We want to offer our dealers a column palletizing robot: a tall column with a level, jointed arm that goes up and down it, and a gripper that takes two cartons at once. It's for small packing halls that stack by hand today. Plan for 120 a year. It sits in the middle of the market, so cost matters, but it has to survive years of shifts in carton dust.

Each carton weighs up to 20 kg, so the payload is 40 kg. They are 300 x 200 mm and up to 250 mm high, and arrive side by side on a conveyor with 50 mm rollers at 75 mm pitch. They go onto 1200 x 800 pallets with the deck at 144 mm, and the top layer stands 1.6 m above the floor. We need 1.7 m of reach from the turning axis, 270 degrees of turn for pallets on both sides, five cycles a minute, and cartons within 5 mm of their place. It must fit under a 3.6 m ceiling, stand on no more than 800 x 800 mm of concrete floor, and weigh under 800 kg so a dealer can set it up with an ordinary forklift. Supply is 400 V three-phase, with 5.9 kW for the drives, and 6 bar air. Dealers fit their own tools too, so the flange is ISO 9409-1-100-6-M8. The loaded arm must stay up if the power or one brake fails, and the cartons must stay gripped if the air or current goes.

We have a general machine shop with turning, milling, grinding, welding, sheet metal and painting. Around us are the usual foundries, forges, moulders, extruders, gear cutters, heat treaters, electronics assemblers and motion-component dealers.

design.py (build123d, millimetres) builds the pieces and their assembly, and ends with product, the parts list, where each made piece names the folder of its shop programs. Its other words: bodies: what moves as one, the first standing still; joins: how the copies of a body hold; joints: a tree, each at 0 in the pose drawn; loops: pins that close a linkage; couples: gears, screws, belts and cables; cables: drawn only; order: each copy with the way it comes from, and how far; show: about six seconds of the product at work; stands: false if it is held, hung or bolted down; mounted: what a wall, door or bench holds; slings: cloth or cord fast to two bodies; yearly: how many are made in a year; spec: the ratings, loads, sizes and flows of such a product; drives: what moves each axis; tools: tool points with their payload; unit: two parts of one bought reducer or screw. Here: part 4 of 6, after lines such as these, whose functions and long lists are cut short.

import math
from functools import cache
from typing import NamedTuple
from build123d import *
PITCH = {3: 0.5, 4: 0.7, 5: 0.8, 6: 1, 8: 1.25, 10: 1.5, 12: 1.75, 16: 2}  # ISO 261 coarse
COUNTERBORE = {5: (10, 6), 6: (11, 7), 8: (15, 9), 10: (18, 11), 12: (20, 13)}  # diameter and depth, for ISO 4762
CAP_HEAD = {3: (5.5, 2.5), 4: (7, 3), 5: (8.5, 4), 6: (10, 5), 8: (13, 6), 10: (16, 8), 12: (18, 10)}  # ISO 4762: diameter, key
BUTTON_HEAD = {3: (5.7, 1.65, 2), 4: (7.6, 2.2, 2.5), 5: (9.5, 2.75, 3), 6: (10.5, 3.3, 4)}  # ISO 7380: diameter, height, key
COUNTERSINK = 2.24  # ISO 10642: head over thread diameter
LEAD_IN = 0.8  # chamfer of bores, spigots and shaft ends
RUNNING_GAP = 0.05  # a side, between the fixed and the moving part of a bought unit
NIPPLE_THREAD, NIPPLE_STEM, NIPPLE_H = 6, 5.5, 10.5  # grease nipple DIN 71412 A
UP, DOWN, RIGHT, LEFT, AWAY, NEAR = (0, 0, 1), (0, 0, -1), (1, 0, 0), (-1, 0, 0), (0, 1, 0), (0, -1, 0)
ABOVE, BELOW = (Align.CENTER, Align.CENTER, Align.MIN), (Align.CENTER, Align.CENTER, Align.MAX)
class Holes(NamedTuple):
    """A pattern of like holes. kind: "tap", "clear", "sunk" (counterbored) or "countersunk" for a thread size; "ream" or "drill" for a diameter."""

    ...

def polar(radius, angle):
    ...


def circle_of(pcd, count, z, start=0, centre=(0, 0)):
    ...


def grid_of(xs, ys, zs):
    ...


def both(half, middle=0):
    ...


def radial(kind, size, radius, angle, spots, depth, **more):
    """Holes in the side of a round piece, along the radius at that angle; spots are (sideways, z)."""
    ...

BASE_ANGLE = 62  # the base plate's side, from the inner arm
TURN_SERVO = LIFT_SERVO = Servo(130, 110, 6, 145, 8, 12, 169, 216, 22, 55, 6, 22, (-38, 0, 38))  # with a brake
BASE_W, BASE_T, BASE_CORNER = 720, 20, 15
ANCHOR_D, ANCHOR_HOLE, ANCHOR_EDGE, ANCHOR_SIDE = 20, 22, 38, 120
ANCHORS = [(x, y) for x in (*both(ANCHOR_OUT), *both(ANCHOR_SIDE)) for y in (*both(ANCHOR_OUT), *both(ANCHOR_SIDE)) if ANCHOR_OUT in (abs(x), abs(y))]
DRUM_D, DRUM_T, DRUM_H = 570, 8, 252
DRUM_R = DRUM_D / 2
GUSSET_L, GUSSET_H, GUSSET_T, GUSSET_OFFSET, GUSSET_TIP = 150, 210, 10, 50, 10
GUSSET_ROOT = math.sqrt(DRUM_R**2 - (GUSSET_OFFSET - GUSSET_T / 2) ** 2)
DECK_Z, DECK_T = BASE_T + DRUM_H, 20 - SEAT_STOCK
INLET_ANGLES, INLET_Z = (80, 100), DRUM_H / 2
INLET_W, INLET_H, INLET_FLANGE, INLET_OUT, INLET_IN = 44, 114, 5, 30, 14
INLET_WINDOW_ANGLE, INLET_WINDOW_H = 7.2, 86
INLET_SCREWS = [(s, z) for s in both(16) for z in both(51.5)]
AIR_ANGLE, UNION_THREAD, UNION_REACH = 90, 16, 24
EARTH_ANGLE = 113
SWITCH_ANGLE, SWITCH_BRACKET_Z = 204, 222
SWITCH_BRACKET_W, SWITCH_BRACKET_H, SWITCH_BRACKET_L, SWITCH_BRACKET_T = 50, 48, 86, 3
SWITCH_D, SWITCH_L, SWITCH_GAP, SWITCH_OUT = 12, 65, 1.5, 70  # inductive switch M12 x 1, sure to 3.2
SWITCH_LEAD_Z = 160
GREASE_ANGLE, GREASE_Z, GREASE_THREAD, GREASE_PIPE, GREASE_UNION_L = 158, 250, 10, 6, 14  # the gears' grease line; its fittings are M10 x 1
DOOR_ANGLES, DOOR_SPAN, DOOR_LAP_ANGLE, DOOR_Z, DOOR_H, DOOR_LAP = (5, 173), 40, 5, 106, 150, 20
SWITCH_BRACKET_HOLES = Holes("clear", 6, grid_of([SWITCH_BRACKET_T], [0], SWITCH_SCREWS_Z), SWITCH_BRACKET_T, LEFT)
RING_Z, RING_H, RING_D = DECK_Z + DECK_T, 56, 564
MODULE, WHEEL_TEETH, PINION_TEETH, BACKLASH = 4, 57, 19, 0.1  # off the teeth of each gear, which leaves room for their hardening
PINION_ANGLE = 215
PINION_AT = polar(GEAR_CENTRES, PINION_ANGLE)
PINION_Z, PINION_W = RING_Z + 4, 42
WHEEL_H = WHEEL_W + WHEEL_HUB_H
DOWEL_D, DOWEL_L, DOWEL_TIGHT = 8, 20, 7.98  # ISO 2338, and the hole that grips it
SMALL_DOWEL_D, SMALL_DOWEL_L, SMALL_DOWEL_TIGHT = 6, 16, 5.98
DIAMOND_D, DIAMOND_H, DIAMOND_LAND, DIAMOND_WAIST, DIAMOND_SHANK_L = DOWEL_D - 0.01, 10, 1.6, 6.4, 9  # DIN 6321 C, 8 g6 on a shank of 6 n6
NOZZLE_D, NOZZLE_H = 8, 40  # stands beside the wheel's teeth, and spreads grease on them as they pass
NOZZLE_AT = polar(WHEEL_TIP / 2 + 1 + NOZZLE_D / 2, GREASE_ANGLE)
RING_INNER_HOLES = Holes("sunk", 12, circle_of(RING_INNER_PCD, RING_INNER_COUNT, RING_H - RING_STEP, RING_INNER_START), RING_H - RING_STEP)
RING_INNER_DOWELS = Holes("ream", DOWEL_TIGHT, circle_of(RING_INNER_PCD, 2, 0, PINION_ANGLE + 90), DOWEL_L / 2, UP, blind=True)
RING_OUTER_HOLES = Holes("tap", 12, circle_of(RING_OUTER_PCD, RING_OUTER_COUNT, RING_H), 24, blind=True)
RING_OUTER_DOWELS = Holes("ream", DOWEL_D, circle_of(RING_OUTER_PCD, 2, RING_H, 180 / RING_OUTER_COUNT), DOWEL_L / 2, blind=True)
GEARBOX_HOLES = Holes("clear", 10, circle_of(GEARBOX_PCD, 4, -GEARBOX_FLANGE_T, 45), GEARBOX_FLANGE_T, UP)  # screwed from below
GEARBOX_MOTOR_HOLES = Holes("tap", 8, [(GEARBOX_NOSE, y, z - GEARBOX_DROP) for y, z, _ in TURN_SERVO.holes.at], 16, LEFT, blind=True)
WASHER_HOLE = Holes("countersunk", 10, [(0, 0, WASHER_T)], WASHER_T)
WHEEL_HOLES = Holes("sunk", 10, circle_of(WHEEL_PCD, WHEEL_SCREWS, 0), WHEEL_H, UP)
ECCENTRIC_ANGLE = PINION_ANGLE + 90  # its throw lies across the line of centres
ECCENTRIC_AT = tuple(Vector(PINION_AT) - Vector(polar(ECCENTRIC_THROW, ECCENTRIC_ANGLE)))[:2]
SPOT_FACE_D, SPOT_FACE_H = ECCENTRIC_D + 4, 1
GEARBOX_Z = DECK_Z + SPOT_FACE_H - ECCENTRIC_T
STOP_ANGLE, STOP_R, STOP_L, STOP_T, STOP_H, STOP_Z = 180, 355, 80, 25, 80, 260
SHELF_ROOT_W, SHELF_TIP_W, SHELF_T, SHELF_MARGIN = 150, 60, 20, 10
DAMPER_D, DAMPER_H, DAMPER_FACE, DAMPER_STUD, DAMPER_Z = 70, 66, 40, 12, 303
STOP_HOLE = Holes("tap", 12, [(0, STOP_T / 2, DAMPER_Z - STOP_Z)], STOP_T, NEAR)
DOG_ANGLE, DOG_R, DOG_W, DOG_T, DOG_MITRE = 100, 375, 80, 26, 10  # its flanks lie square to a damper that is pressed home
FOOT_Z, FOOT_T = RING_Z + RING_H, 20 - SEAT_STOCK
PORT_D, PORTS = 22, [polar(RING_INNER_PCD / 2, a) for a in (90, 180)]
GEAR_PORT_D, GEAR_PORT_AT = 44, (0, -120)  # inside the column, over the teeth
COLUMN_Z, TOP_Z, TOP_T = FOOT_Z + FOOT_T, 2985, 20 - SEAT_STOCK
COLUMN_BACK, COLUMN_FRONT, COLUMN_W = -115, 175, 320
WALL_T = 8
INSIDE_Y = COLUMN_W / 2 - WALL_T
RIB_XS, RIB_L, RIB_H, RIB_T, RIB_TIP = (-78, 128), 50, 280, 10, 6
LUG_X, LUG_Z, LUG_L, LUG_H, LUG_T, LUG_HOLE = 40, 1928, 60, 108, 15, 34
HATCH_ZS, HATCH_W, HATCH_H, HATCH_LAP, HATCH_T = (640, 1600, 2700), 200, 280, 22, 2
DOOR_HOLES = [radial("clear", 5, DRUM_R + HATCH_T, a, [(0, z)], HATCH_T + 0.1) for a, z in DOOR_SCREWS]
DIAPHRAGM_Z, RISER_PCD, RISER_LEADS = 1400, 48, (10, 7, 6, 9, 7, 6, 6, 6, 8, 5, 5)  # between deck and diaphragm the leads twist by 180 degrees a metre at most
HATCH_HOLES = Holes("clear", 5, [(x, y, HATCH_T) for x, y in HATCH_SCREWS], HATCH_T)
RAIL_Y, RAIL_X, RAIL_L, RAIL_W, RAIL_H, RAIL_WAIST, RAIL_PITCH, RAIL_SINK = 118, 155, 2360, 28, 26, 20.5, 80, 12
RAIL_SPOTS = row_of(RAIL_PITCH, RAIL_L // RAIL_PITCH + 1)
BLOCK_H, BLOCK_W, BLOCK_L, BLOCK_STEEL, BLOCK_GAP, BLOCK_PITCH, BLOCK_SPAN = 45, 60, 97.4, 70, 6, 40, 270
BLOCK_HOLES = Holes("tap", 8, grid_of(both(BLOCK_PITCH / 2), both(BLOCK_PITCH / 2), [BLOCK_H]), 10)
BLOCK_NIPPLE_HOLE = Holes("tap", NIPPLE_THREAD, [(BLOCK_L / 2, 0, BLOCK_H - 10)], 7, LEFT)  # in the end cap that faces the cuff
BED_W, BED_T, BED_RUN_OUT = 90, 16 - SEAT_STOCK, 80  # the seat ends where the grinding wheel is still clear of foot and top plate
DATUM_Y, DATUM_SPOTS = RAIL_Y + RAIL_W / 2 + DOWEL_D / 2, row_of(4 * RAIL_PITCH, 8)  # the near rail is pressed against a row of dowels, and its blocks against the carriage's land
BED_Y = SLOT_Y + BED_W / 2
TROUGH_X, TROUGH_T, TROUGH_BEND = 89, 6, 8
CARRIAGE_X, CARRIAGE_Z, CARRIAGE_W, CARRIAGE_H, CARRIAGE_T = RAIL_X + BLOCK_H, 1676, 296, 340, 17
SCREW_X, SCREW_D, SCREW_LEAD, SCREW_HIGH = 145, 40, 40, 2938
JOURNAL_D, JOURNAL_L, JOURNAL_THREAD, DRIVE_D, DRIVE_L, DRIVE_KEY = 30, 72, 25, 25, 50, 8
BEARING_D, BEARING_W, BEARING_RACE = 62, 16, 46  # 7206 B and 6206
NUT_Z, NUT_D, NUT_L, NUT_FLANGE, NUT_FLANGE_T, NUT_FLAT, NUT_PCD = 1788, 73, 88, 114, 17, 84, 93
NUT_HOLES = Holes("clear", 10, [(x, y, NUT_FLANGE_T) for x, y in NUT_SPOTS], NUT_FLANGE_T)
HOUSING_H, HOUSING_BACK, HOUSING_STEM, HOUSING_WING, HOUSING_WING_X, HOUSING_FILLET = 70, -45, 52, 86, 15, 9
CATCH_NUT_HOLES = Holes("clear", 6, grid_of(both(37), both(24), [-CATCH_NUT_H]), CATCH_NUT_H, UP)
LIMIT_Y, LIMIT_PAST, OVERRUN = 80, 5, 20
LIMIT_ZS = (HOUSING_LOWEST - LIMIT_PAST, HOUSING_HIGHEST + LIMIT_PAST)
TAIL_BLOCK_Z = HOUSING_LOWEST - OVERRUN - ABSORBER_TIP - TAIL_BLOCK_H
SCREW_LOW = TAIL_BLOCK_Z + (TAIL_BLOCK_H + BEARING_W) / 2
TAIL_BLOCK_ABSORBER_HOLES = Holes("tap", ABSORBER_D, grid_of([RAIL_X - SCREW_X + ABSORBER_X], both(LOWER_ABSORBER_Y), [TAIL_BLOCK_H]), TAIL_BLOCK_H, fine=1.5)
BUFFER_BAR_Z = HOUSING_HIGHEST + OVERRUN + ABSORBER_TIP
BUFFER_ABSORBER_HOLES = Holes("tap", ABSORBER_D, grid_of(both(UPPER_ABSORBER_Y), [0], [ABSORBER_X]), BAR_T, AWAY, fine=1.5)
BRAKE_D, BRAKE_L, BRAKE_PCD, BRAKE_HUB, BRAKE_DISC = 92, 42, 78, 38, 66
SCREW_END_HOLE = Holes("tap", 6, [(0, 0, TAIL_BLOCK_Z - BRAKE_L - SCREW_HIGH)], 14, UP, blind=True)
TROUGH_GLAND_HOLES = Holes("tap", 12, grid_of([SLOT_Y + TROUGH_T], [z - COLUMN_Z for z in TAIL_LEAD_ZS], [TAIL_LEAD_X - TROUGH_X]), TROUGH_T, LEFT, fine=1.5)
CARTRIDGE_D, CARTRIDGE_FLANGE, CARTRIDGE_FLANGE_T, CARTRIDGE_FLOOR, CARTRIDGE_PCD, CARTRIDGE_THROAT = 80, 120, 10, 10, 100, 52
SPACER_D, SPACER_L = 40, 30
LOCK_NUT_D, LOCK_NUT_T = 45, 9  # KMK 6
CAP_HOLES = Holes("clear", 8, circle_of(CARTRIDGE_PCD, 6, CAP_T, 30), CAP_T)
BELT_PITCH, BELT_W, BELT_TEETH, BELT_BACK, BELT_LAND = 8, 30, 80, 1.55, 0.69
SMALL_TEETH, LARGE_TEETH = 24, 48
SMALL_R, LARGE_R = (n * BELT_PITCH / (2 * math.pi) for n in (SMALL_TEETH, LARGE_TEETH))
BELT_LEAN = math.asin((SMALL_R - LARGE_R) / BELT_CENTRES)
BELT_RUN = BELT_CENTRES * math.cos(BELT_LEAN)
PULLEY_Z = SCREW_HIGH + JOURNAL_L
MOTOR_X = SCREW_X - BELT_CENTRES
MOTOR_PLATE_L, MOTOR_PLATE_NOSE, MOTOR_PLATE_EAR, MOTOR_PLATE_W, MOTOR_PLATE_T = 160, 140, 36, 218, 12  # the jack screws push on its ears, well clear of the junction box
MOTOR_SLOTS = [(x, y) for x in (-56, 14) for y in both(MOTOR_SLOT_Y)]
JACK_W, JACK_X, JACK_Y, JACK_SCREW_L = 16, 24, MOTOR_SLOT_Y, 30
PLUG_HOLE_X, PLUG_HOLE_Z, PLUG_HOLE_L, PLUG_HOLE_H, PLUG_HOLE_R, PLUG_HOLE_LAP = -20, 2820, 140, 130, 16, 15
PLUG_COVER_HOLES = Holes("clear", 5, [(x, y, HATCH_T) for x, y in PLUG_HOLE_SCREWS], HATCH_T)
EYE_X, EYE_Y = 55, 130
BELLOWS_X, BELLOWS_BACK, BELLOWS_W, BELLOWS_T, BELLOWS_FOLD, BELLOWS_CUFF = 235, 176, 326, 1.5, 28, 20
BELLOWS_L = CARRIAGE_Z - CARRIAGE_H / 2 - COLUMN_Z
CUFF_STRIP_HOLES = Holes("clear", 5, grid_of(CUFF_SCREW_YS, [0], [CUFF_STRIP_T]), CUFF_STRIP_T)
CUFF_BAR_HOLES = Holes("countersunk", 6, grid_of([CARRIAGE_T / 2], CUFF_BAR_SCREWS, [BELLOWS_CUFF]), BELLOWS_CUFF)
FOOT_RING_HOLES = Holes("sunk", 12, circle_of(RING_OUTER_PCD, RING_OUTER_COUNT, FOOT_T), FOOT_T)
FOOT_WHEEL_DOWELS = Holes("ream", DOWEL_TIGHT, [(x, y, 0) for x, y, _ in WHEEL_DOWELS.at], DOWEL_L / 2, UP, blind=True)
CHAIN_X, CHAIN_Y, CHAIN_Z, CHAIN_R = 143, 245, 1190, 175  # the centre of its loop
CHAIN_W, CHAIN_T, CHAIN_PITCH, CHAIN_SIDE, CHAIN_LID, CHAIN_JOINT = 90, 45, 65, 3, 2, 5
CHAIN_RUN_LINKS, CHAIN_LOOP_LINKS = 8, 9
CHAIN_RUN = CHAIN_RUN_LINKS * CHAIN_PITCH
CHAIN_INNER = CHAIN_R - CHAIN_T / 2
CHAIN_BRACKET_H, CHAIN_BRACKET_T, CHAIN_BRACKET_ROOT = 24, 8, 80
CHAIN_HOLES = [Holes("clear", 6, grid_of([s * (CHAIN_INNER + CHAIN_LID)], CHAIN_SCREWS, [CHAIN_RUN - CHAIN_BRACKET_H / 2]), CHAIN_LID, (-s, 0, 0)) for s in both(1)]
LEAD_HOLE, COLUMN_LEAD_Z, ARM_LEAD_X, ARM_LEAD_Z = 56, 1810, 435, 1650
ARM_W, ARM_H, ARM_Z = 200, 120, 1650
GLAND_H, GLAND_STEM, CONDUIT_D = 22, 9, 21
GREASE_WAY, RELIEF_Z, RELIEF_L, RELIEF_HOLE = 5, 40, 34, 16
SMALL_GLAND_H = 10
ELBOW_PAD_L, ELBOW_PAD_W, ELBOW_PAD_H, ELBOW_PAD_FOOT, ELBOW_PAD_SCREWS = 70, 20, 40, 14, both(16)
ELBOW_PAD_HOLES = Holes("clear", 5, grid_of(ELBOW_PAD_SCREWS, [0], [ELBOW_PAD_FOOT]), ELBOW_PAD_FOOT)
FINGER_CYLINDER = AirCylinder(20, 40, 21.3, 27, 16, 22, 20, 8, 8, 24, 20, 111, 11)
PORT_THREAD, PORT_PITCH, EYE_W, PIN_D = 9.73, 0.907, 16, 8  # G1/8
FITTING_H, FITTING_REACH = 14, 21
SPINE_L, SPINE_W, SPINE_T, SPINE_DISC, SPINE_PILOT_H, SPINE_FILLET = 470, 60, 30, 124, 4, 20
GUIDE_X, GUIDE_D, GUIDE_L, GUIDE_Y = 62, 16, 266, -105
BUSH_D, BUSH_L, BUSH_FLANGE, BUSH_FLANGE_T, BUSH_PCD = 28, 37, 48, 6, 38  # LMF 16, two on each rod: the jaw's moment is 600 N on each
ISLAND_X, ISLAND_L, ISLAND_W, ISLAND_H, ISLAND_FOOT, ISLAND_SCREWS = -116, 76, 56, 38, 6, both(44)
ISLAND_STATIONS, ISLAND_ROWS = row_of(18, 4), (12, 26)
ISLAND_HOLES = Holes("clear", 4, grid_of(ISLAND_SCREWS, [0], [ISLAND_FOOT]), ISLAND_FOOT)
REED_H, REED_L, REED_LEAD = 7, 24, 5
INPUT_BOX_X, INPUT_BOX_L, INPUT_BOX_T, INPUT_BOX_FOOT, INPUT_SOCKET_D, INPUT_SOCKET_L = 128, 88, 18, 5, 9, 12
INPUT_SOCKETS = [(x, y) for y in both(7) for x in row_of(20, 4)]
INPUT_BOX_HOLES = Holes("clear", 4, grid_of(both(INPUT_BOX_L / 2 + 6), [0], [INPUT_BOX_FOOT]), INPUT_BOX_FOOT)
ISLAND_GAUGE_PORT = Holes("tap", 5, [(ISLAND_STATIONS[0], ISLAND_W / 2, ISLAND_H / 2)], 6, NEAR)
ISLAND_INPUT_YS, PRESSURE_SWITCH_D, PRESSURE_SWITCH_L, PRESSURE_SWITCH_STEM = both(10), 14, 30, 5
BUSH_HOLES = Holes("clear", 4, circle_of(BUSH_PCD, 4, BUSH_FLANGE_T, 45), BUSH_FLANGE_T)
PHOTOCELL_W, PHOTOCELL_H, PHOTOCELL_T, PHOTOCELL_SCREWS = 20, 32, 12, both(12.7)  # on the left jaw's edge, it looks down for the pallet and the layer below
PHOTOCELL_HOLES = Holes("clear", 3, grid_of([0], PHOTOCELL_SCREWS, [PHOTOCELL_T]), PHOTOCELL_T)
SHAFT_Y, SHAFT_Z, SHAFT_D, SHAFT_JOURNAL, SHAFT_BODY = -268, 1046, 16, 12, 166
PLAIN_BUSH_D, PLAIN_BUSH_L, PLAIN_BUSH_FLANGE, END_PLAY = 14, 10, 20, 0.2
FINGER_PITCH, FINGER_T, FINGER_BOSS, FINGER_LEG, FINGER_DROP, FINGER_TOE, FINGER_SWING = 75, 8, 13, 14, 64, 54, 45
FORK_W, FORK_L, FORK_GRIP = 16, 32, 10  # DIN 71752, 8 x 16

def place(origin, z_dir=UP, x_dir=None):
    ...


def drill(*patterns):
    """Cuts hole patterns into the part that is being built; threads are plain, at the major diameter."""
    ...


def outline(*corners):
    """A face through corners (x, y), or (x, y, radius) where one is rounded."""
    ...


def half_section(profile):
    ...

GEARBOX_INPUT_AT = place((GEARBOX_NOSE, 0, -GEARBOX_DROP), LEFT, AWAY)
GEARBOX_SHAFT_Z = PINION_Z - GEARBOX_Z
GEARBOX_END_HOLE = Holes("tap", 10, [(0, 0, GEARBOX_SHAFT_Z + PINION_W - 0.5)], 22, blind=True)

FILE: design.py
@cache
def make_cable_chain():
    """Closed links, hanging in a loop round the origin; the two end links are open for their screws."""
    inner, outer, step = CHAIN_INNER, CHAIN_INNER + CHAIN_T, 180 / CHAIN_LOOP_LINKS
    straight = [(side, k) for side in both(1) for k in range(CHAIN_RUN_LINKS)]
    pivots = [(side * CHAIN_R, k * CHAIN_PITCH) for side, k in straight] + [polar(CHAIN_R, -k * step) for k in range(1, CHAIN_LOOP_LINKS)]

    def band(near, far, without_ends=False):
        with BuildSketch() as strip:
            Circle(far)
            Circle(near, mode=Mode.SUBTRACT)
            Rectangle(2 * far, far, align=(Align.CENTER, Align.MIN), mode=Mode.SUBTRACT)
            with GridLocations(near + far, 0, 2, 1):
                Rectangle(far - near, CHAIN_RUN - without_ends * CHAIN_PITCH, align=(Align.CENTER, Align.MIN))
        return strip.sketch

    with BuildSketch() as joints:  # the gaps between the links, open toward both edges
        for reach in (inner, outer):
            with Locations(*[(side * reach, k * CHAIN_PITCH) for side, k in straight]):
                Rectangle(CHAIN_T / 2, CHAIN_JOINT)
            with PolarLocations(reach, CHAIN_LOOP_LINKS - 1, -step, step - 180):
                Rectangle(CHAIN_T / 2, CHAIN_JOINT)
    with BuildPart() as chain:
        for y in (-CHAIN_W / 2, CHAIN_W / 2 - CHAIN_SIDE):
            extrude(Plane.XZ.offset(y) * band(inner, outer), CHAIN_SIDE)
        for lids in (band(inner, inner + CHAIN_LID), band(outer - CHAIN_LID, outer, True)):
            extrude(Plane.XZ * lids, CHAIN_W / 2, both=True)
        extrude(Plane.XZ * joints.sketch, CHAIN_W, both=True, mode=Mode.SUBTRACT)
        with Locations(*[place((x, side * CHAIN_W / 2, z), (0, side, 0)) for x, z in pivots for side in both(1)]):
            Cylinder(7, 1.5, align=ABOVE)
        drill(*CHAIN_HOLES)
    return chain.part


# ================================================================ bought pieces: gripper
@cache
def make_cylinder_barrel(size):
    """Rod toward +z, ports on +y, rear eye along x."""
    end = size.eye - size.pivot
    with BuildPart() as barrel:
        outside = [(size.cap_d, end, 0.5), (size.cap_d, end + size.cap_l), (size.tube, end + size.cap_l), (size.tube, -size.cap_l), (size.cap_d, -size.cap_l), (size.cap_d, 0, 0.5), (size.nose, 0), (size.nose, size.nose_l, 0.9)]
        inside = [(size.rod + 2 * RUNNING_GAP, size.nose_l), (size.rod + 2 * RUNNING_GAP, -size.cap_l), (size.bore, -size.cap_l), (size.bore, end + size.cap_l), (0, end + size.cap_l)]
        revolve(half_section([(0, end), *outside, *inside]), Axis.Z)
        with BuildSketch(Plane.YZ):
            with Locations((0, -size.pivot)):
                Circle(size.eye)
                Rectangle(2 * size.eye - 2, size.eye, align=(Align.CENTER, Align.MIN))
                Circle(PIN_D / 2, mode=Mode.SUBTRACT)
        extrude(amount=EYE_W / 2, both=True)
        drill(cylinder_ports(size))
    return barrel.part


def cylinder_ports(size):
    return Holes("tap", PORT_THREAD, grid_of([0], [size.cap_d / 2], size.ports), 6.5, NEAR, fine=PORT_PITCH)


@cache
def make_cylinder_rod(size):
    low, piston, tip = size.eye - size.pivot + size.cap_l, size.bore - 2 * RUNNING_GAP, size.rod_out + size.thread_l
    end = [(size.rod, size.rod_out), (size.rod_thread, size.rod_out)] * (size.rod_thread < size.rod) + [(size.rod_thread, tip, 0.7)]
    with BuildPart() as rod:
        revolve(half_section([(0, low), (piston, low), (piston, -size.cap_l - size.stroke), (size.rod, -size.cap_l - size.stroke), *end, (0, tip)]), Axis.Z)
    return rod.part


@cache
def make_rod_fork():
    """The pin's hole lies along x through the origin; the thread opens toward -z."""
    with BuildPart() as fork:
        with BuildSketch(Plane.YZ):
            add(outline((-FORK_W / 2, 8 - FORK_L), (FORK_W / 2, 8 - FORK_L), (FORK_W / 2, 10, 6), (-FORK_W / 2, 10, 6)))
            Circle(PIN_D / 2, mode=Mode.SUBTRACT)
        extrude(amount=FORK_W / 2, both=True)
        Box(FINGER_T + 2 * END_PLAY, FORK_W, FORK_L, mode=Mode.SUBTRACT)
        with Locations((0, 0, -FORK_L)):
            Cylinder(7, 8, align=ABOVE)
            Cylinder(FINGER_CYLINDER.rod_thread / 2, FORK_L / 2, align=ABOVE, mode=Mode.SUBTRACT)
    return fork.part


@cache
def make_air_fitting():
    """Elbow with a flow control; the tube goes in from +x."""
    with BuildPart() as fitting:
        Cylinder(PORT_THREAD / 2, 5, align=BELOW)
        with BuildSketch():
            RegularPolygon(6.5, 6, major_radius=False)
        extrude(amount=5)
        Cylinder(6, FITTING_H + 6, align=ABOVE)
        Cylinder(3.5, FITTING_H + 12, align=ABOVE)
        with Locations(place((0, 0, FITTING_H), RIGHT)):
            Cylinder(5.5, FITTING_REACH, align=ABOVE)
    return fitting.part


@cache
def make_linear_bush():
    with BuildPart() as bush:
        bore, body = GUIDE_D + 0.04, BUSH_D - 0.02
        revolve(half_section([(bore, BUSH_FLANGE_T - BUSH_L), (body, BUSH_FLANGE_T - BUSH_L, LEAD_IN), (body, 0), (BUSH_FLANGE, 0), (BUSH_FLANGE, BUSH_FLANGE_T, 0.5), (bore, BUSH_FLANGE_T, 0.5)]), Axis.Z)
        drill(BUSH_HOLES)
    return bush.part


@cache
def make_plain_bush():
    with BuildPart() as bush:
        revolve(half_section([(SHAFT_JOURNAL, 1 - PLAIN_BUSH_L), (PLAIN_BUSH_D, 1 - PLAIN_BUSH_L, 0.4), (PLAIN_BUSH_D, 0), (PLAIN_BUSH_FLANGE, 0), (PLAIN_BUSH_FLANGE, 1), (SHAFT_JOURNAL, 1)]), Axis.Z)
    return bush.part


@cache
def make_valve_island():
    """Four valves on a manifold: outlets toward -y; gauge port, input link, supply and bus toward +y; two inputs toward -x."""
    with BuildPart() as island:
        Box(ISLAND_L + 24, ISLAND_W - 10, ISLAND_FOOT, align=ABOVE)
        Box(ISLAND_L, ISLAND_W - 10, ISLAND_H - 6, align=ABOVE)
        with Locations(*[(x, 0, ISLAND_H - 6) for x in ISLAND_STATIONS]):
            Box(15, ISLAND_W - 14, 6, align=ABOVE)
        with Locations(*[place((x, 0, z), NEAR) for x in ISLAND_STATIONS for z in ISLAND_ROWS], *[place((x, 0, ISLAND_H / 2), AWAY) for x in ISLAND_STATIONS]):
            Cylinder(5.5, ISLAND_W / 2, align=ABOVE)
        with Locations(*[place((-ISLAND_L / 2, y, ISLAND_H / 2), LEFT) for y in ISLAND_INPUT_YS]):
            Cylinder(INPUT_SOCKET_D / 2, INPUT_SOCKET_L, align=ABOVE)
        drill(ISLAND_HOLES, ISLAND_GAUGE_PORT)
    return island.part


@cache
def make_input_box():
    """With the plugs of its eight leads, toward +z, and that of the link to the valve island, toward +x."""
    with BuildPart() as box:
        with BuildSketch():
            RectangleRounded(INPUT_BOX_L + 24, SPINE_T - 2, 3)
        extrude(amount=INPUT_BOX_FOOT)
        Box(INPUT_BOX_L, SPINE_T - 2, INPUT_BOX_T, align=ABOVE)
        with Locations(*[(x, y, INPUT_BOX_T) for x, y in INPUT_SOCKETS], place((INPUT_BOX_L / 2, 9, INPUT_BOX_T - 6), RIGHT)):
            Cylinder(INPUT_SOCKET_D / 2, INPUT_SOCKET_L, align=ABOVE)
        drill(INPUT_BOX_HOLES)
    return box.part


@cache
def make_pressure_switch():
    """Its thread points to -z, and the lead leaves opposite."""
    stem = ISLAND_GAUGE_PORT.size
    return hex_fitting([(0, -PRESSURE_SWITCH_STEM), (stem, -PRESSURE_SWITCH_STEM, 0.5), (stem, 0), (PRESSURE_SWITCH_D - 1, 0), (PRESSURE_SWITCH_D - 1, PRESSURE_SWITCH_L, 2), (0, PRESSURE_SWITCH_L)], PRESSURE_SWITCH_D, 6)


@cache
def make_reed_switch(size):
    """On its spring clip round a cylinder's barrel; the lead leaves toward -z."""
    with BuildPart() as switch:
        Cylinder(size.tube / 2 + 0.6, 8)
        with Locations((0, size.tube / 2)):
            Box(8, REED_H, REED_L, align=(Align.CENTER, Align.MIN, Align.CENTER))
        Hole(size.tube / 2)
        Box(size.tube - 1.5, size.tube, REED_L, align=(Align.CENTER, Align.MAX, Align.CENTER), mode=Mode.SUBTRACT)
    return switch.part


@cache
def make_photocell():
    """Its lens looks along -y, and the lead leaves opposite."""
    with BuildPart() as cell:
        with BuildSketch():
            RectangleRounded(PHOTOCELL_W, PHOTOCELL_H, 1)
        extrude(amount=PHOTOCELL_T)
        with BuildSketch(Plane((0, -PHOTOCELL_H / 2, PHOTOCELL_T / 2), RIGHT, NEAR)):
            SlotOverall(PHOTOCELL_W - 4, PHOTOCELL_T - 4)
        extrude(amount=1)
        drill(PHOTOCELL_HOLES)
    return cell.part


# ================================================================ bought pieces: electrics and small parts
@cache
def make_inlet():
    """Bulkhead housing with its insert and locking levers; its gasket follows the drum. z points out of the drum, y up."""
    with BuildPart() as inlet:
        with Locations((0, 0, INLET_FLANGE)):
            Box(INLET_W, INLET_H, INLET_FLANGE + 2, align=BELOW)
        with Locations(place((0, 0, -DRUM_R), AWAY)):
            Cylinder(DRUM_R, INLET_H, mode=Mode.SUBTRACT)
        with BuildSketch(Plane.XY.offset(INLET_FLANGE)):
            RectangleRounded(INLET_W, INLET_WINDOW_H + 6, 5)
            RectangleRounded(INLET_W - 8, INLET_WINDOW_H - 2, 2, mode=Mode.SUBTRACT)
        extrude(amount=INLET_OUT - INLET_FLANGE)
        with Locations((0, 0, -INLET_IN)):
            Box(INLET_W - 12, INLET_WINDOW_H - 6, INLET_IN + 20, align=ABOVE)
        with Locations(*[(x, y, 18) for x in both(INLET_W / 2) for y in both(28)]):
            Box(6, 24, 12)
        drill(INLET_HOLES)
    return inlet.part


INLET_HOLES = Holes("clear", 4, [(x, y, INLET_FLANGE) for x, y in INLET_SCREWS], INLET_FLANGE + 2)


@cache
def make_gland(thread, bore, height):
    """Cable gland, conduit fitting or air union: the thread points to -z."""
    with BuildPart() as gland:
        revolve(half_section([(bore, -GLAND_STEM), (thread, -GLAND_STEM, 0.4), (thread, 0), (thread + 2, 0), (thread + 2, height, 1.5), (bore, height)]), Axis.Z)
        with BuildSketch():
            RegularPolygon(thread / 2 + 2, 6, major_radius=False)
            Circle(bore / 2, mode=Mode.SUBTRACT)
        extrude(amount=0.3 * height)
    return gland.part


@cache
def make_grommet():
    with BuildPart() as grommet:
        bore, groove, lip, flange = LEAD_HOLE - 5, LEAD_HOLE + 0.6, LEAD_HOLE + 2.4, LEAD_HOLE + 7
        revolve(half_section([(bore, -WALL_T - 3), (LEAD_HOLE - 1, -WALL_T - 3), (lip, -WALL_T), (groove, -WALL_T), (groove, 0), (flange, 0), (flange, 3, 1), (bore, 3, 1)]), Axis.Z)
    return grommet.part


@cache
def make_rubber_plug(hole, pcd=0, leads=()):
    """Closes a hole; one with leads is slit, and grips each of them."""
    with BuildPart() as clamp:
        revolve(half_section([(0, -12), (hole + 0.6, -12, 1), (hole + 0.6, 0), (hole + 8, 0), (hole + 8, 3, 1), (0, 3)]), Axis.Z)
        for point, lead in zip(circle_of(pcd, len(leads), 0), leads):
            with Locations(point):
                Hole(lead / 2)
    return clamp.part


@cache
def make_proximity_switch():
    """The sensing face lies on z = 0, the lead leaves toward -z."""
    with BuildPart() as switch:
        revolve(half_section([(0, -SWITCH_L), (SWITCH_D - 3, -SWITCH_L, 1), (SWITCH_D - 3, 6 - SWITCH_L), (SWITCH_D, 6 - SWITCH_L), (SWITCH_D, 0, 0.5), (0, 0)]), Axis.Z)
    return switch.part


@cache
def make_damper():
    """A hollow barrel of elastomer, on its own screw."""
    with BuildPart() as damper:
        with BuildSketch(Plane.XZ):
            with BuildLine():
                bulge = ThreePointArc((DAMPER_FACE / 2, 0), (DAMPER_D / 2, DAMPER_H / 2), (DAMPER_FACE / 2, DAMPER_H))
                Polyline(bulge @ 1, (DAMPER_FACE / 4, DAMPER_H), (DAMPER_FACE / 4, 20), (0, 20), (0, -DAMPER_STUD), (STOP_HOLE.size / 2, -DAMPER_STUD), (STOP_HOLE.size / 2, 0), bulge @ 0)
            make_face()
        revolve(axis=Axis.Z)
    return damper.part


@cache
def make_elbow_pad():
    with BuildPart() as pad:
        Box(ELBOW_PAD_L, ELBOW_PAD_W, ELBOW_PAD_H, align=ABOVE)
        with Locations(*ELBOW_PAD_HOLES.at):  # the screws' heads lie under its stroke
            Cylinder(5, ELBOW_PAD_H, align=ABOVE, mode=Mode.SUBTRACT)
        drill(ELBOW_PAD_HOLES)
    return pad.part


def nipple_head(z):
    """Neck and bead, over a hexagon of that height."""
    return [(4.5, 0), (4.5, z + 3), (6.5, z + 4.5), (6.5, z + 5.5), (4, z + NIPPLE_H - 3), (0, z + NIPPLE_H - 3)]


def hex_fitting(profile, across, high):
    """A turned body with a hexagon that stands on z = 0."""
    with BuildPart() as fitting:
        revolve(half_section(profile), Axis.Z)
        with BuildSketch():
            RegularPolygon(across / 2, 6, major_radius=False)
        extrude(amount=high)
    return fitting.part


@cache
def make_grease_nipple():
    return hex_fitting([(0, -NIPPLE_STEM), (NIPPLE_THREAD, -NIPPLE_STEM, 0.5), (NIPPLE_THREAD, 0), *nipple_head(3)], 7, 3)


@cache
def make_bulkhead_nipple():
    """The pipe is pushed into its inner end."""
    end = -DRUM_T - GREASE_UNION_L
    return hex_fitting([(0, end + 10), (GREASE_PIPE, end + 10), (GREASE_PIPE, end), (8.5, end), (8.5, -DRUM_T), (GREASE_THREAD, -DRUM_T), (GREASE_THREAD, 0), *nipple_head(6)], 13, 6)


@cache
def make_grease_nozzle():
    """Its union hangs under the deck, on +z; the grease leaves by cross holes in the stem."""
    tip = -DECK_T - NOZZLE_H
    with BuildPart() as nozzle:
        add(hex_fitting([(0, tip), (NOZZLE_D, tip, 1), (NOZZLE_D, -DECK_T), (GREASE_THREAD, -DECK_T), (GREASE_THREAD, GREASE_UNION_L, 1), (0, GREASE_UNION_L)], 13, 6))
        drill(Holes("drill", GREASE_PIPE, [(0, 0, GREASE_UNION_L)], 10), Holes("drill", 3, [(0, 0, GREASE_UNION_L)], GREASE_UNION_L - tip - 3))
        drill(*[radial("drill", 2, NOZZLE_D / 2, angle, [(0, tip + z)], NOZZLE_D) for angle, z in ((0, 6), (60, 14), (120, 22))])
    return nozzle.part


@cache
def make_relief_valve():
    return hex_fitting([(0, -NIPPLE_STEM), (NIPPLE_THREAD, -NIPPLE_STEM, 0.5), (NIPPLE_THREAD, RELIEF_L + 3, 0.5), (0, RELIEF_L + 3)], 9, RELIEF_L)


EYE_BOLTS = {10: (25, 45, 25, 50), 16: (35, 63, 35, 27)}  # DIN 580, the M10 with a long shank: collar, ring outside, ring inside, thread length


@cache
def make_eye_bolt(thread):
    collar, outside, inside, length = EYE_BOLTS[thread]
    with BuildPart() as bolt:
        revolve(half_section([(0, -length), (thread, -length, 1), (thread, 0), (collar, 0), (collar, 0.4 * thread), (0.6 * collar, 0.8 * thread), (0, 0.8 * thread)]), Axis.Z)
        with Locations(place((0, 0, outside / 2 + 1), AWAY, UP)):
            Torus((outside + inside) / 4, (outside - inside) / 4)
    return bolt.part


@cache
def make_anchor():
    """The part of a floor anchor that stands above the floor: stud, washer and nut."""
    with BuildPart() as anchor:
        revolve(half_section([(0, -BASE_T), (ANCHOR_D, -BASE_T), (ANCHOR_D, 0), (37, 0), (37, 3), (ANCHOR_D, 3), (ANCHOR_D, 28, 2), (0, 28)]), Axis.Z)
        with BuildSketch(Plane.XY.offset(3)):
            RegularPolygon(15, 6, major_radius=False)
        extrude(amount=17)
    return anchor.part


@cache
def make_standoff(thread, across, length, stud):
    with BuildPart() as standoff:
        with BuildSketch():
            RegularPolygon(across / 2, 6, major_radius=False)
        extrude(amount=length)
        Cylinder(thread / 2, stud, align=BELOW)
        drill(Holes("tap", thread, [(0, 0, length)], 2 * thread))
    return standoff.part

@cache
def make_nut(thread, across, height):
    with BuildPart() as nut:
        revolve(half_section([(thread, 0), (1.155 * across, 0, 0.07 * across), (1.155 * across, height, 0.07 * across), (thread, height)]), Axis.Z)
        with BuildSketch():
            RegularPolygon(across / 2, 6, major_radius=False)
        extrude(amount=height, mode=Mode.INTERSECT)
    return nut.part


@cache
def make_nylon_nut():
    """ISO 7040 M6."""
    with BuildPart() as nut:
        add(make_nut(6, 10, 5.2))
        revolve(half_section([(6, 5.2), (9.4, 5.2), (9.4, 7, 0.7), (6, 7)]), Axis.Z)
    return nut.part


@cache
def make_washer(bore, outside, thickness):
    with BuildPart() as washer:
        Cylinder(outside / 2, thickness, align=ABOVE)
        Hole(bore / 2)
    return washer.part


@cache
def make_earth_tag():
    with BuildPart() as tag:
        with BuildSketch():
            Circle(6)
            Rectangle(6, 16, align=(Align.CENTER, Align.MAX))
            Circle(3.2, mode=Mode.SUBTRACT)
        extrude(amount=1)
        with Locations(place((0, -12, 3), NEAR)):
            Cylinder(2.8, 10, align=ABOVE)
    return tag.part


@cache
def make_dowel(diameter=DOWEL_D, length=DOWEL_L):
    with BuildPart() as dowel:
        revolve(half_section([(0, 0), (diameter, 0, diameter / 10), (diameter, length, diameter / 10), (0, length)]), Axis.Z)
    return dowel.part


@cache
def make_diamond_pin():
    """z = 0 is its shoulder; the lands lie on x."""
    shank = [(0, -DIAMOND_SHANK_L), (SMALL_DOWEL_D, -DIAMOND_SHANK_L, SMALL_DOWEL_D / 10), (SMALL_DOWEL_D, 0)]
    with BuildPart() as pin:
        revolve(half_section([*shank, (DIAMOND_D, 0), (DIAMOND_D, DIAMOND_H, 2 * LEAD_IN), (0, DIAMOND_H)]), Axis.Z)
        with BuildSketch():
            with PolarLocations(0, 2):
                add(outline((-DIAMOND_D / 2, DIAMOND_LAND / 2), (0, DIAMOND_WAIST / 2), (DIAMOND_D / 2, DIAMOND_LAND / 2), (DIAMOND_D / 2, DIAMOND_D), (-DIAMOND_D / 2, DIAMOND_D)))
        extrude(amount=DIAMOND_H, mode=Mode.SUBTRACT)
    return pin.part


def socket_screw(profile, top, key, depth):
    with BuildPart() as screw:
        revolve(half_section(profile), Axis.Z)
        with BuildSketch(Plane.XY.offset(top)):
            RegularPolygon(key / 2, 6, major_radius=False)
        extrude(amount=-depth, mode=Mode.SUBTRACT)
    return screw.part


@cache
def make_screw(designation):
    """The origin is the middle of the face that bears on the work; of a set screw or a countersunk one, its top."""
    standard, size = designation.split(" M")
    m, length = map(int, size.split("x"))
    tip = [(0, -length), (m, -length, min(0.6, 0.12 * m))]
    if standard == "ISO4762":
        head, key = CAP_HEAD[m]
        return socket_screw([*tip, (m, 0), (head, 0), (head, m, 0.08 * m), (0, m)], m, key, 0.55 * m)
    if standard == "ISO7380":
        head, high, key = BUTTON_HEAD[m]
        return socket_screw([*tip, (m, 0), (head, 0), (head, 0.15 * high), (0.85 * head, 0.55 * high), (0.5 * head, high), (0, high)], high, key, 0.6 * high)
    if standard == "ISO10642":
        return socket_screw([*tip, (m, (1 - COUNTERSINK) * m / 2), (COUNTERSINK * m, 0), (0, 0)], 0, 0.6 * m, 0.4 * m)
    return socket_screw([*tip, (m, 0, 0.3), (0, 0)], 0, m / 2, 0.55 * m)


PIN_THREAD, PIN_THREAD_L = 6, 11  # ISO 7379


@cache
def make_shoulder_screw(length):
    shoulder, end = PIN_D - 0.05, -length - PIN_THREAD_L
    return socket_screw([(0, end), (PIN_THREAD, end, 0.6), (PIN_THREAD, -length), (shoulder, -length, 0.3), (shoulder, 0), (13, 0), (13, 5.5, 0.5), (0, 5.5)], 5.5, 4, 3.3)


# ================================================================ where the pieces stand
AT, PIECES, BODIES = {}, {}, {"base": []}
STEEL, SHEET, C45, GEAR_STEEL = "mild steel S235", "steel DC01", "steel C45", "alloy steel 42CrMo4"
ALUMINIUM, STAINLESS = "aluminium 6061-T6", "stainless steel 304"
GREY, TURQUOISE, BLACK, DARK = "#b4b8b4 paint", "#3fbdb4 paint", "black paint", "#3a3d40 paint"
BLACKENED, ZINC, BRIGHT, ANODISED, NYLON = "blackened steel", "zinc steel", "steel", "aluminium", "black plastic"


def enter(bodies, name, places, data):
    """Lists a piece's copies; several bodies take equal shares of them, in their order."""
    bodies = [bodies] if isinstance(bodies, str) else bodies
    AT[name], PIECES[name] = places, data
    for k in range(len(places)):
        BODIES.setdefault(bodies[k * len(bodies) // len(places)], []).append(f"{name}-{k + 1}")


def made(bodies, name, material, finish, *places):
    enter(bodies, name, places, {"folder": name.lower().replace(" ", "_"), "material": material, "finish": finish})


def standard(bodies, name, designation, *places):
    enter(bodies, name, places, {"bought": designation})


def unit(bodies, name, sold_as, grams, finish, *places, material="steel", **more):
    enter(bodies, name, places, {"bought": sold_as, "material": material, "finish": finish, "grams": grams, **more})


def spot(frame, point=(0, 0, 0)):
    return [round(v, 4) for v in (frame * Pos(point)).position]


def heading(frame, way=UP):
    return [round(v, 6) + 0 for v in ((frame * Pos(way)).position - frame.position).normalized()]


def seats(frames, *patterns, out=0):
    """Where screws bear in hole patterns, z out of the hole; out lifts them over a washer, or sinks them."""
    frames = frames if isinstance(frames, (list, tuple)) else [frames]
    sunk = lambda holes: COUNTERBORE[holes.size][1] if holes.kind == "sunk" else 0
    return [frame * place(p, -Vector(holes.way)) * Pos(0, 0, out - sunk(holes)) for frame in frames for holes in patterns for p in holes.at]


def tapped(*patterns):
    return [{"male": False, "d": h.size, "pitch": h.pitch, "from": list(p), "to": list(Vector(p) + Vector(h.way) * h.depth)} for h in patterns for p in h.at]


def thread(diameter, pitch, start, end, male=True):
    return [{"male": male, "d": diameter, "pitch": pitch, "from": [0, 0, start], "to": [0, 0, end]}]


def servo(axis, body, size, frame, sold_as, grams, screw):
    sockets = [{"male": True, "d": size.socket, "pitch": 1, "from": [size.frame / 2 + 0.6 * size.socket, y, size.socket_z], "to": [size.frame / 2, y, size.socket_z]} for y in size.sockets]
    unit(body, f"{axis} servo", sold_as, 0.72 * grams, BLACK, frame, material="aluminium", threads=sockets)
    unit(f"{axis.lower()} rotor", f"{axis} rotor", sold_as, 0.28 * grams, BRIGHT, frame)
    standard(body, f"{axis} servo screw", screw, *seats(frame, size.holes))
    plugs = [frame * place((size.frame / 2, y, size.socket_z), RIGHT, DOWN) for y in size.sockets]
    unit(body, f"{axis} plug", f"keyed servo plug M{size.socket}", 3 * size.socket, NYLON, *plugs, material="PA6", threads=thread(size.socket, 1, 1, 0.6 * size.socket, False))


def gland(body, name, sold_as, size, *places):
    """size: thread, bore and height."""
    GLANDS[name] = size
    unit(body, name, sold_as, size[0], NYLON, *places, material="PA6", threads=thread(size[0], 1.5, 0, -GLAND_STEM))


def dowels(body, name, frames, holes, length=DOWEL_L):
    """They stand half their length out of these holes."""
    standard(body, name, f"ISO2338 {round(holes.size)}x{length}", *seats(frames, holes, out=-length / 2))


def nipples(body, name, frames, holes):
    unit(body, name, "straight cone grease nipple M6", 3, ZINC, *seats(frames, holes), threads=thread(NIPPLE_THREAD, PITCH[NIPPLE_THREAD], 0, -NIPPLE_STEM))


GLANDS = {}
WORLD = Pos(0, 0, 0)
FLIPPED = Rot(180, 0, 0)

# ---------------------------------------------------------------- pedestal and turning drive
PEDESTAL = Rot(0, 0, BASE_ANGLE)
DRUM, DECK, INNER_RING = (PEDESTAL * Pos(0, 0, z) for z in (BASE_T, DECK_Z, RING_Z))
GEARBOX = PEDESTAL * Pos(*PINION_AT, GEARBOX_Z)
DOORS = [DRUM * Rot(0, 0, a) for a in DOOR_ANGLES]
WHEEL_GAP = (BASE_ANGLE + PINION_ANGLE - 180 / WHEEL_TEETH) % (360 / WHEEL_TEETH)  # from the line of centres back to the gap that takes the pinion's first tooth
PINION_SHAFT = GEARBOX * Rot(0, 0, PINION_ANGLE + 180 + WHEEL_GAP * WHEEL_TEETH / PINION_TEETH)
PINION_WASHER = PINION_SHAFT * Pos(0, 0, GEARBOX_SHAFT_Z + PINION_W)
STOP = PEDESTAL * Rot(0, 0, STOP_ANGLE)
STOP_BAR = STOP * Pos(STOP_R, 0, STOP_Z)
NOZZLE = DECK * place((*NOZZLE_AT, 0), DOWN)
SWITCH_BRACKET = PEDESTAL * Rot(0, 0, SWITCH_ANGLE) * Pos(DRUM_R, 0, SWITCH_BRACKET_Z)
HOME_SWITCH = SWITCH_BRACKET * Pos(SWITCH_OUT, 0, FOOT_Z - DOG_W - SWITCH_GAP - SWITCH_BRACKET_Z)
SWITCH = "inductive proximity switch M12 x 1, flush, range 4, PNP {}, 24 V 10 mA"
SWITCH_THREAD = thread(SWITCH_D, 1, 0, 6 - SWITCH_L)
RING = "four-point slewing ring bearing 400 x 564 x 56, sealed"
GEARBOX_NAME = "right-angle planetary gearbox 140, 50:1, 650 N m, splined shaft in taper roller bearings for 15 kN"


def on_drum(angle, z):
    """z out of the drum's wall, y up."""
    return PEDESTAL * Rot(0, 0, angle) * place((DRUM_R, 0, z), RIGHT, AWAY)


POWER_INLET, SIGNAL_INLET, AIR_INLET, EARTH_STUD = (on_drum(a, BASE_T + INLET_Z) for a in (*INLET_ANGLES, AIR_ANGLE, EARTH_ANGLE))
EARTH_TAG = EARTH_STUD * Pos(0, 0, -DRUM_T - 0.07) * FLIPPED

made("base", "Base plate", STEEL, BLACK, PEDESTAL)
made("base", "Drum", STEEL, BLACK, DRUM)
made("base", "Drum cover", SHEET, BLACK, *DOORS)
standard("base", "Drum cover screw", "ISO7380 M5x10", *seats(DOORS, *DOOR_HOLES))
made("base", "Base gusset", STEEL, BLACK, *[DRUM * Rot(0, 0, 45 + 90 * k) * place((GUSSET_ROOT, y + GUSSET_T / 2, 0), NEAR, RIGHT) for k in range(4) for y in both(GUSSET_OFFSET)])
made("base", "Deck", STEEL, BLACK, DECK)
made("base", "Stop shelf", STEEL, BLACK, STOP * Pos(0, 0, STOP_Z - SHELF_T))
made("base", "Stop bar", STEEL, BLACK, STOP_BAR)
made("base", "Switch bracket", STEEL, BLACK, SWITCH_BRACKET)
unit("base", "Anchor", "floor anchor M20 with nut and washer", 180, ZINC, *[DRUM * Pos(p) for p in ANCHORS], hosted=True)
unit("base", "Turn buffer", "elastomer profile damper 70 x 66, 425 J in 29, M12", 205, "black rubber", *[STOP_BAR * place((0, s * STOP_T / 2, DAMPER_Z - STOP_Z), (0, s, 0)) for s in both(1)], material="rubber", threads=thread(12, PITCH[12], 0, -DAMPER_STUD))
standard("base", "Switch bracket screw", "ISO7380 M6x12", *seats(SWITCH_BRACKET, SWITCH_BRACKET_HOLES))
unit("base", "Home switch", SWITCH.format("normally open"), 30, "chrome", HOME_SWITCH, material="brass", threads=SWITCH_THREAD)
standard("base", "Home switch nut", "ISO4035 M12x1", SWITCH_BRACKET * Pos(SWITCH_OUT, 0, SWITCH_BRACKET_T), SWITCH_BRACKET * Pos(SWITCH_OUT, 0) * FLIPPED)
gland("base", "Home switch gland", "cable gland M16 x 1.5", (16, 5, GLAND_H), on_drum(SWITCH_ANGLE, SWITCH_LEAD_Z))
unit("base", "Power inlet", "bulkhead connector 16 B, 16 poles and earth, 500 V 16 A", 260, "grey paint", POWER_INLET, material="aluminium")
unit("base", "Signal inlet", "bulkhead connector 16 B, 72 poles, 250 V 10 A", 260, "grey paint", SIGNAL_INLET, material="aluminium")
standard("base", "Inlet screw", "ISO4762 M4x12", *seats([POWER_INLET, SIGNAL_INLET], INLET_HOLES))
gland("base", "Air inlet", "push-in bulkhead union 8, M16 x 1.5", (UNION_THREAD, 8.2, UNION_REACH), AIR_INLET)
standard("base", "Earth screw", "ISO4762 M6x20", EARTH_STUD)
unit("base", "Earth tag", "ring terminal M6, 4 mm2", 3, "tin", EARTH_TAG, material="copper")
unit("base", "Earth washer", "toothed lock washer DIN 6798 A 6.4", 0.4, ZINC, EARTH_TAG * Pos(0, 0, 1))
standard("base", "Earth nut", "ISO4032 M6", EARTH_TAG * Pos(0, 0, 1.7))
unit("base", "Gear nipple", "bulkhead grease nipple M10 x 1 for a pipe of 6", 14, ZINC, on_drum(GREASE_ANGLE, GREASE_Z), threads=thread(GREASE_THREAD, 1, 0, -DRUM_T))
unit("base", "Gear nozzle", "grease nozzle for open gears, M10 x 1, for a pipe of 6", 35, "brass", NOZZLE, material="brass", threads=thread(GREASE_THREAD, 1, 0, -DECK_T))
made("base", "Gearbox eccentric", C45, BLACKENED, DECK * Pos(*ECCENTRIC_AT, SPOT_FACE_H) * Rot(0, 0, ECCENTRIC_ANGLE))
unit("base", "Turn gearbox", GEARBOX_NAME, 14500, BLACK, GEARBOX, threads=tapped(GEARBOX_MOTOR_HOLES))
unit("turn pinion", "Turn gearbox output", GEARBOX_NAME, 5000, BRIGHT, PINION_SHAFT, threads=tapped(GEARBOX_END_HOLE))
unit("turn rotor", "Turn gearbox input", GEARBOX_NAME, 500, BRIGHT, GEARBOX * GEARBOX_INPUT_AT)
standard("base", "Gearbox screw", "ISO4762 M10x45", *seats(GEARBOX, GEARBOX_HOLES))
servo("Turn", "base", TURN_SERVO, GEARBOX * GEARBOX_INPUT_AT, "AC servo motor 130, 2 kW 2000 rpm 400 V, absolute encoder, thermal protector, brake 10 N m 24 V 20 W", 10500, "ISO4762 M8x25")
made("turn pinion", "Pinion", GEAR_STEEL, BRIGHT, PINION_SHAFT * Pos(0, 0, GEARBOX_SHAFT_Z))
made("turn pinion", "Pinion washer", C45, BLACKENED, PINION_WASHER)
standard("turn pinion", "Pinion screw", "ISO10642 M10x25", *seats(PINION_WASHER, WASHER_HOLE))
unit("base", "Slewing inner ring", RING, 21500, BRIGHT, INNER_RING)
dowels("base", "Ring dowel", INNER_RING, RING_INNER_DOWELS)
standard("base", "Ring screw", "ISO4762 M12x55", *seats(INNER_RING, RING_INNER_HOLES))

# ---------------------------------------------------------------- bellows and cable chain, between column and carriage
CHAIN = Pos(CHAIN_X, CHAIN_Y, CHAIN_Z)
BELLOWS = [Pos(0, 0, COLUMN_Z), Pos(0, 0, CARRIAGE_Z + CARRIAGE_H / 2)]
CUFF_BARS = [Pos(CARRIAGE_X, 0, COLUMN_Z), Pos(CARRIAGE_X, 0, CARRIAGE_Z - CARRIAGE_H / 2) * FLIPPED, Pos(CARRIAGE_X, 0, CARRIAGE_Z + CARRIAGE_H / 2)]
CUFF_STRIPS = [at * place((BELLOWS_X + BELLOWS_T, 0, z), RIGHT, AWAY) for at in BELLOWS for z in (BELLOWS_CUFF / 2, BELLOWS_L - BELLOWS_CUFF / 2)]
CUFF_BODIES = ("column", "carriage", "carriage")

unit("column", "Bellows", "way cover bellows 326 x 60, 50 pleats of 28 on guide frames, 165 to 2400 long", 1800, "black fabric", *BELLOWS, material="fabric", flexible=True)
unit("column", "Cable chain", "enclosed cable chain 45 x 90, R175, 25 links", 2600, NYLON, CHAIN, material="PA6")
made(CUFF_BODIES, "Cuff bar", ALUMINIUM, BLACK, *CUFF_BARS)
standard(CUFF_BODIES, "Cuff bar screw", "ISO10642 M6x30", *seats(CUFF_BARS, CUFF_BAR_HOLES))
made((*CUFF_BODIES, "column"), "Cuff strip", SHEET, BLACK, *CUFF_STRIPS)
standard((*CUFF_BODIES, "column"), "Bellows screw", "ISO7380 M5x12", *seats(CUFF_STRIPS, CUFF_STRIP_HOLES))
standard(("column", "carriage"), "Chain screw", "ISO7380 M6x10", *seats(CHAIN, *CHAIN_HOLES))
unit(("column", "carriage"), "Grommet", "rubber grommet 56", 12, "black rubber", place((CHAIN_X - CHAIN_R, COLUMN_W / 2, COLUMN_LEAD_Z), AWAY), place((ARM_LEAD_X, ARM_W / 2, ARM_LEAD_Z), AWAY), material="rubber")


# ---------------------------------------------------------------- column
def facing(x, y, z):
    """On the column's front: z toward the arm, y up."""
    return place((x, y, z), RIGHT, AWAY)


def on_flanks(x, z, thickness):
    return [place((x - s * thickness / 2, s * COLUMN_W / 2, z), (s, 0, 0), (0, s, 0)) for s in both(1)]


FOOT, TOP, BULL_GEAR = Pos(0, 0, FOOT_Z), Pos(0, 0, TOP_Z), Pos(0, 0, FOOT_Z - WHEEL_H)
TROUGH = facing(TROUGH_X, 0, COLUMN_Z)
HATCHES = [place((COLUMN_BACK, 0, z), LEFT, NEAR) for z in HATCH_ZS]
PLUG_COVER = place((PLUG_HOLE_X, COLUMN_W / 2, PLUG_HOLE_Z), AWAY, LEFT)
CHAIN_END_Z = CHAIN_Z + CHAIN_RUN - CHAIN_BRACKET_H / 2

unit("column", "Slewing outer ring", RING, 27500, BRIGHT, Pos(0, 0, RING_Z), threads=tapped(RING_OUTER_HOLES))
made("column", "Foot plate", STEEL, GREY, FOOT)
dowels("column", "Foot dowel", Pos(0, 0, RING_Z), RING_OUTER_DOWELS)
standard("column", "Foot screw", "ISO4762 M12x25", *seats(FOOT, FOOT_RING_HOLES))
unit("column", "Port plug", "rubber blanking plug 22", 7, "grey rubber", *[Pos(x, y, COLUMN_Z) for x, y in PORTS], material="rubber")
unit("column", "Gear port plug", "rubber blanking plug 44", 25, "grey rubber", Pos(*GEAR_PORT_AT, COLUMN_Z), material="rubber")
made("column", "Bull gear", GEAR_STEEL, BRIGHT, BULL_GEAR)
dowels("column", "Bull gear dowel", FOOT, FOOT_WHEEL_DOWELS)
standard("column", "Bull gear screw", "ISO4762 M10x55", *seats(BULL_GEAR, WHEEL_HOLES))
made("column", "Stop dog", STEEL, GREY, FOOT * Rot(0, 0, DOG_ANGLE) * Pos(DOG_R, 0, -DOG_W))
made("column", "Near wall", STEEL, GREY, place((0, -INSIDE_Y, COLUMN_Z), NEAR, RIGHT))
made("column", "Far wall", STEEL, GREY, place((0, COLUMN_W / 2, COLUMN_Z), NEAR, RIGHT))
made("column", "Back wall", STEEL, GREY, place((COLUMN_BACK + WALL_T, 0, COLUMN_Z), LEFT, NEAR))
made("column", "Trough", STEEL, GREY, TROUGH)
gland("column", "Brake gland", "cable gland M12 x 1.5", (12, 6.5, SMALL_GLAND_H), *seats(TROUGH, TROUGH_GLAND_HOLES))
made("column", "Diaphragm", STEEL, GREY, Pos(0, 0, DIAPHRAGM_Z - WALL_T))
unit(("base", "column"), "Cable clamp", "rubber cable clamp and grommet 80, eleven leads", 80, "black rubber", Pos(0, 0, RING_Z), Pos(0, 0, DIAPHRAGM_Z), material="rubber")
made("column", "Near rail bed", STEEL, GREY, facing(RAIL_X - BED_T, -BED_Y, COLUMN_Z))
made("column", "Far rail bed", STEEL, GREY, facing(RAIL_X - BED_T, BED_Y, COLUMN_Z))
made("column", "Top plate", STEEL, GREY, TOP * Pos(0, 0, -TOP_T))
made("column", "Foot rib", STEEL, GREY, *[at for x in RIB_XS for at in on_flanks(x, COLUMN_Z, RIB_T)])
made("column", "Lifting lug", STEEL, GREY, *on_flanks(LUG_X, LUG_Z, LUG_T))
made("column", "Column chain bracket", STEEL, GREY, facing(CHAIN_X - CHAIN_INNER, CHAIN_Y, CHAIN_END_Z))
made("column", "Jack block", STEEL, GREY, *[TOP * Pos(JACK_X, y) for y in both(JACK_Y)])
made("column", "Hatch cover", SHEET, GREY, *HATCHES)
standard("column", "Hatch screw", "ISO7380 M5x10", *seats(HATCHES, HATCH_HOLES))
made("column", "Plug cover", SHEET, GREY, PLUG_COVER)
standard("column", "Plug cover screw", "ISO7380 M5x10", *seats(PLUG_COVER, PLUG_COVER_HOLES))
unit("column", "Lifting eye", "eye bolt DIN 580 M16", 280, ZINC, *[TOP * Pos(EYE_X, y) for y in both(EYE_Y)], threads=thread(16, PITCH[16], 0, -EYE_BOLTS[16][3]))

# ---------------------------------------------------------------- lift
GUIDE, BALL_SCREW = "profile rail guide 30 x 2360 with two square blocks", "ball screw 40 x 40, C7, with flanged nut"
FIXED_BEARING, TAIL_BEARING = "angular contact ball bearing 7206 B 2RS", "ball bearing 6206 2RS"
RAILS = [place((RAIL_X, y, CARRIAGE_Z), RIGHT, UP) for y in both(RAIL_Y)]
SCREW_TOP = Pos(SCREW_X, 0, SCREW_HIGH) * Rot(0, 0, 90 - math.degrees(BELT_LEAN + ((0.5 - BELT_RUN / BELT_PITCH) % 1) * BELT_PITCH / LARGE_R))
FIXED_BEARINGS, TAIL = [SCREW_TOP, SCREW_TOP * Pos(0, 0, BEARING_W)], SCREW_TOP * Pos(0, 0, SCREW_LOW - SCREW_HIGH - BEARING_W)
CARTRIDGE, TAIL_BLOCK = TOP * Pos(SCREW_X, 0), Pos(SCREW_X, 0, TAIL_BLOCK_Z)
BUFFER_BAR = facing(RAIL_X, 0, BUFFER_BAR_Z)
ABSORBERS = seats(TAIL_BLOCK, TAIL_BLOCK_ABSORBER_HOLES) + seats(BUFFER_BAR, BUFFER_ABSORBER_HOLES)
BLOCKS = [rail * Rot(0, 0, turn) * Pos(BLOCK_SPAN / 2, 0) for rail in RAILS for turn in (180, 0)]
NUT_HOUSING, BRAKE_ROTOR, ENCODER = Pos(SCREW_X, 0, NUT_Z - HOUSING_H), SCREW_TOP * Pos(0, 0, TAIL_BLOCK_Z - SCREW_HIGH), TAIL_BLOCK * Pos(0, 0, -BRAKE_L)
LIMITS = [facing(SCREW_X + HOUSING_WING_X - SWITCH_GAP, LIMIT_Y, z) for z in LIMIT_ZS]
MOTOR_PLATE = TOP * Pos(MOTOR_X, 0)
LIFT_SHAFT = MOTOR_PLATE * Rot(0, 0, 90 - math.degrees(BELT_LEAN) + 180 / SMALL_TEETH)
SMALL_PULLEY, LARGE_PULLEY = LIFT_SHAFT * Pos(0, 0, PULLEY_Z - TOP_Z), SCREW_TOP * Pos(0, 0, JOURNAL_L)
SLOT_SEATS = [MOTOR_PLATE * Pos(x, y, MOTOR_PLATE_T) for x, y in MOTOR_SLOTS]
PULLEY_SCREW_L = 10
SCREW_BRAKE = "spring-applied brake 20 N m, 24 V 20 W, bore 25"

unit("column", "Rail", GUIDE, 10500, BRIGHT, *RAILS)
standard("column", "Datum dowel", f"ISO2338 {DOWEL_D}x{DOWEL_L}", *[facing(RAIL_X - BED_T, -DATUM_Y, CARRIAGE_Z + s) for s in DATUM_SPOTS])
standard("column", "Rail screw", "ISO4762 M8x25", *[rail * Pos(x, 0, RAIL_H - RAIL_SINK) for rail in RAILS for x in RAIL_SPOTS])
unit("carriage", "Guide block", GUIDE, 880, BRIGHT, *BLOCKS, threads=tapped(BLOCK_HOLES, BLOCK_NIPPLE_HOLE))
nipples("carriage", "Block nipple", BLOCKS, BLOCK_NIPPLE_HOLE)
unit("lift screw", "Ball screw", BALL_SCREW, 21500, BRIGHT, SCREW_TOP, threads=thread(JOURNAL_D, 1.5, JOURNAL_L, JOURNAL_L - JOURNAL_THREAD) + tapped(SCREW_END_HOLE))
unit("carriage", "Ball nut", BALL_SCREW, 2600, BRIGHT, Pos(SCREW_X, 0, NUT_Z))
made("carriage", "Nut housing", STEEL, BLACKENED, NUT_HOUSING)
standard("carriage", "Ball nut screw", "ISO4762 M10x35", *seats(Pos(SCREW_X, 0, NUT_Z), NUT_HOLES))
unit("carriage", "Catch nut", "catch nut for a ball screw 40 x 40, 1 play in its groove, matched to the ball nut", 1380, "bronze", NUT_HOUSING, material="bronze")
standard("carriage", "Catch nut screw", "ISO4762 M6x55", *seats(NUT_HOUSING, CATCH_NUT_HOLES))
unit("lift screw", "Fixed bearing inner ring", FIXED_BEARING, 90, BRIGHT, *FIXED_BEARINGS)
unit("column", "Fixed bearing outer ring", FIXED_BEARING, 120, BRIGHT, *FIXED_BEARINGS)
made("lift screw", "Bearing spacer", C45, BLACKENED, SCREW_TOP * Pos(0, 0, 2 * BEARING_W))
unit("lift screw", "Lock nut", "slotted shaft nut KMK 6 with locking insert, M30 x 1.5", 55, BLACKENED, SCREW_TOP * Pos(0, 0, 2 * BEARING_W + SPACER_L), threads=thread(JOURNAL_D, 1.5, 0, LOCK_NUT_T, False))
made("column", "Bearing cartridge", C45, BLACKENED, CARTRIDGE)
unit("column", "Bearing shim", "shim ring 50 x 62 x 1, steel, DIN 988", 8, BRIGHT, SCREW_TOP * Pos(0, 0, 2 * BEARING_W))
made("column", "Bearing cap", C45, BLACKENED, CARTRIDGE * Pos(0, 0, CARTRIDGE_FLANGE_T))
standard("column", "Bearing cap screw", "ISO4762 M8x30", *seats(CARTRIDGE, CAP_HOLES, out=CARTRIDGE_FLANGE_T))
unit("lift screw", "Tail bearing inner ring", TAIL_BEARING, 85, BRIGHT, TAIL)
unit("column", "Tail bearing outer ring", TAIL_BEARING, 115, BRIGHT, TAIL)
unit("lift screw", "Circlip", "circlip DIN 471 30 x 1.5", 3, BLACKENED, TAIL, material="spring steel")
made("column", "Tail block", STEEL, BLACKENED, TAIL_BLOCK)
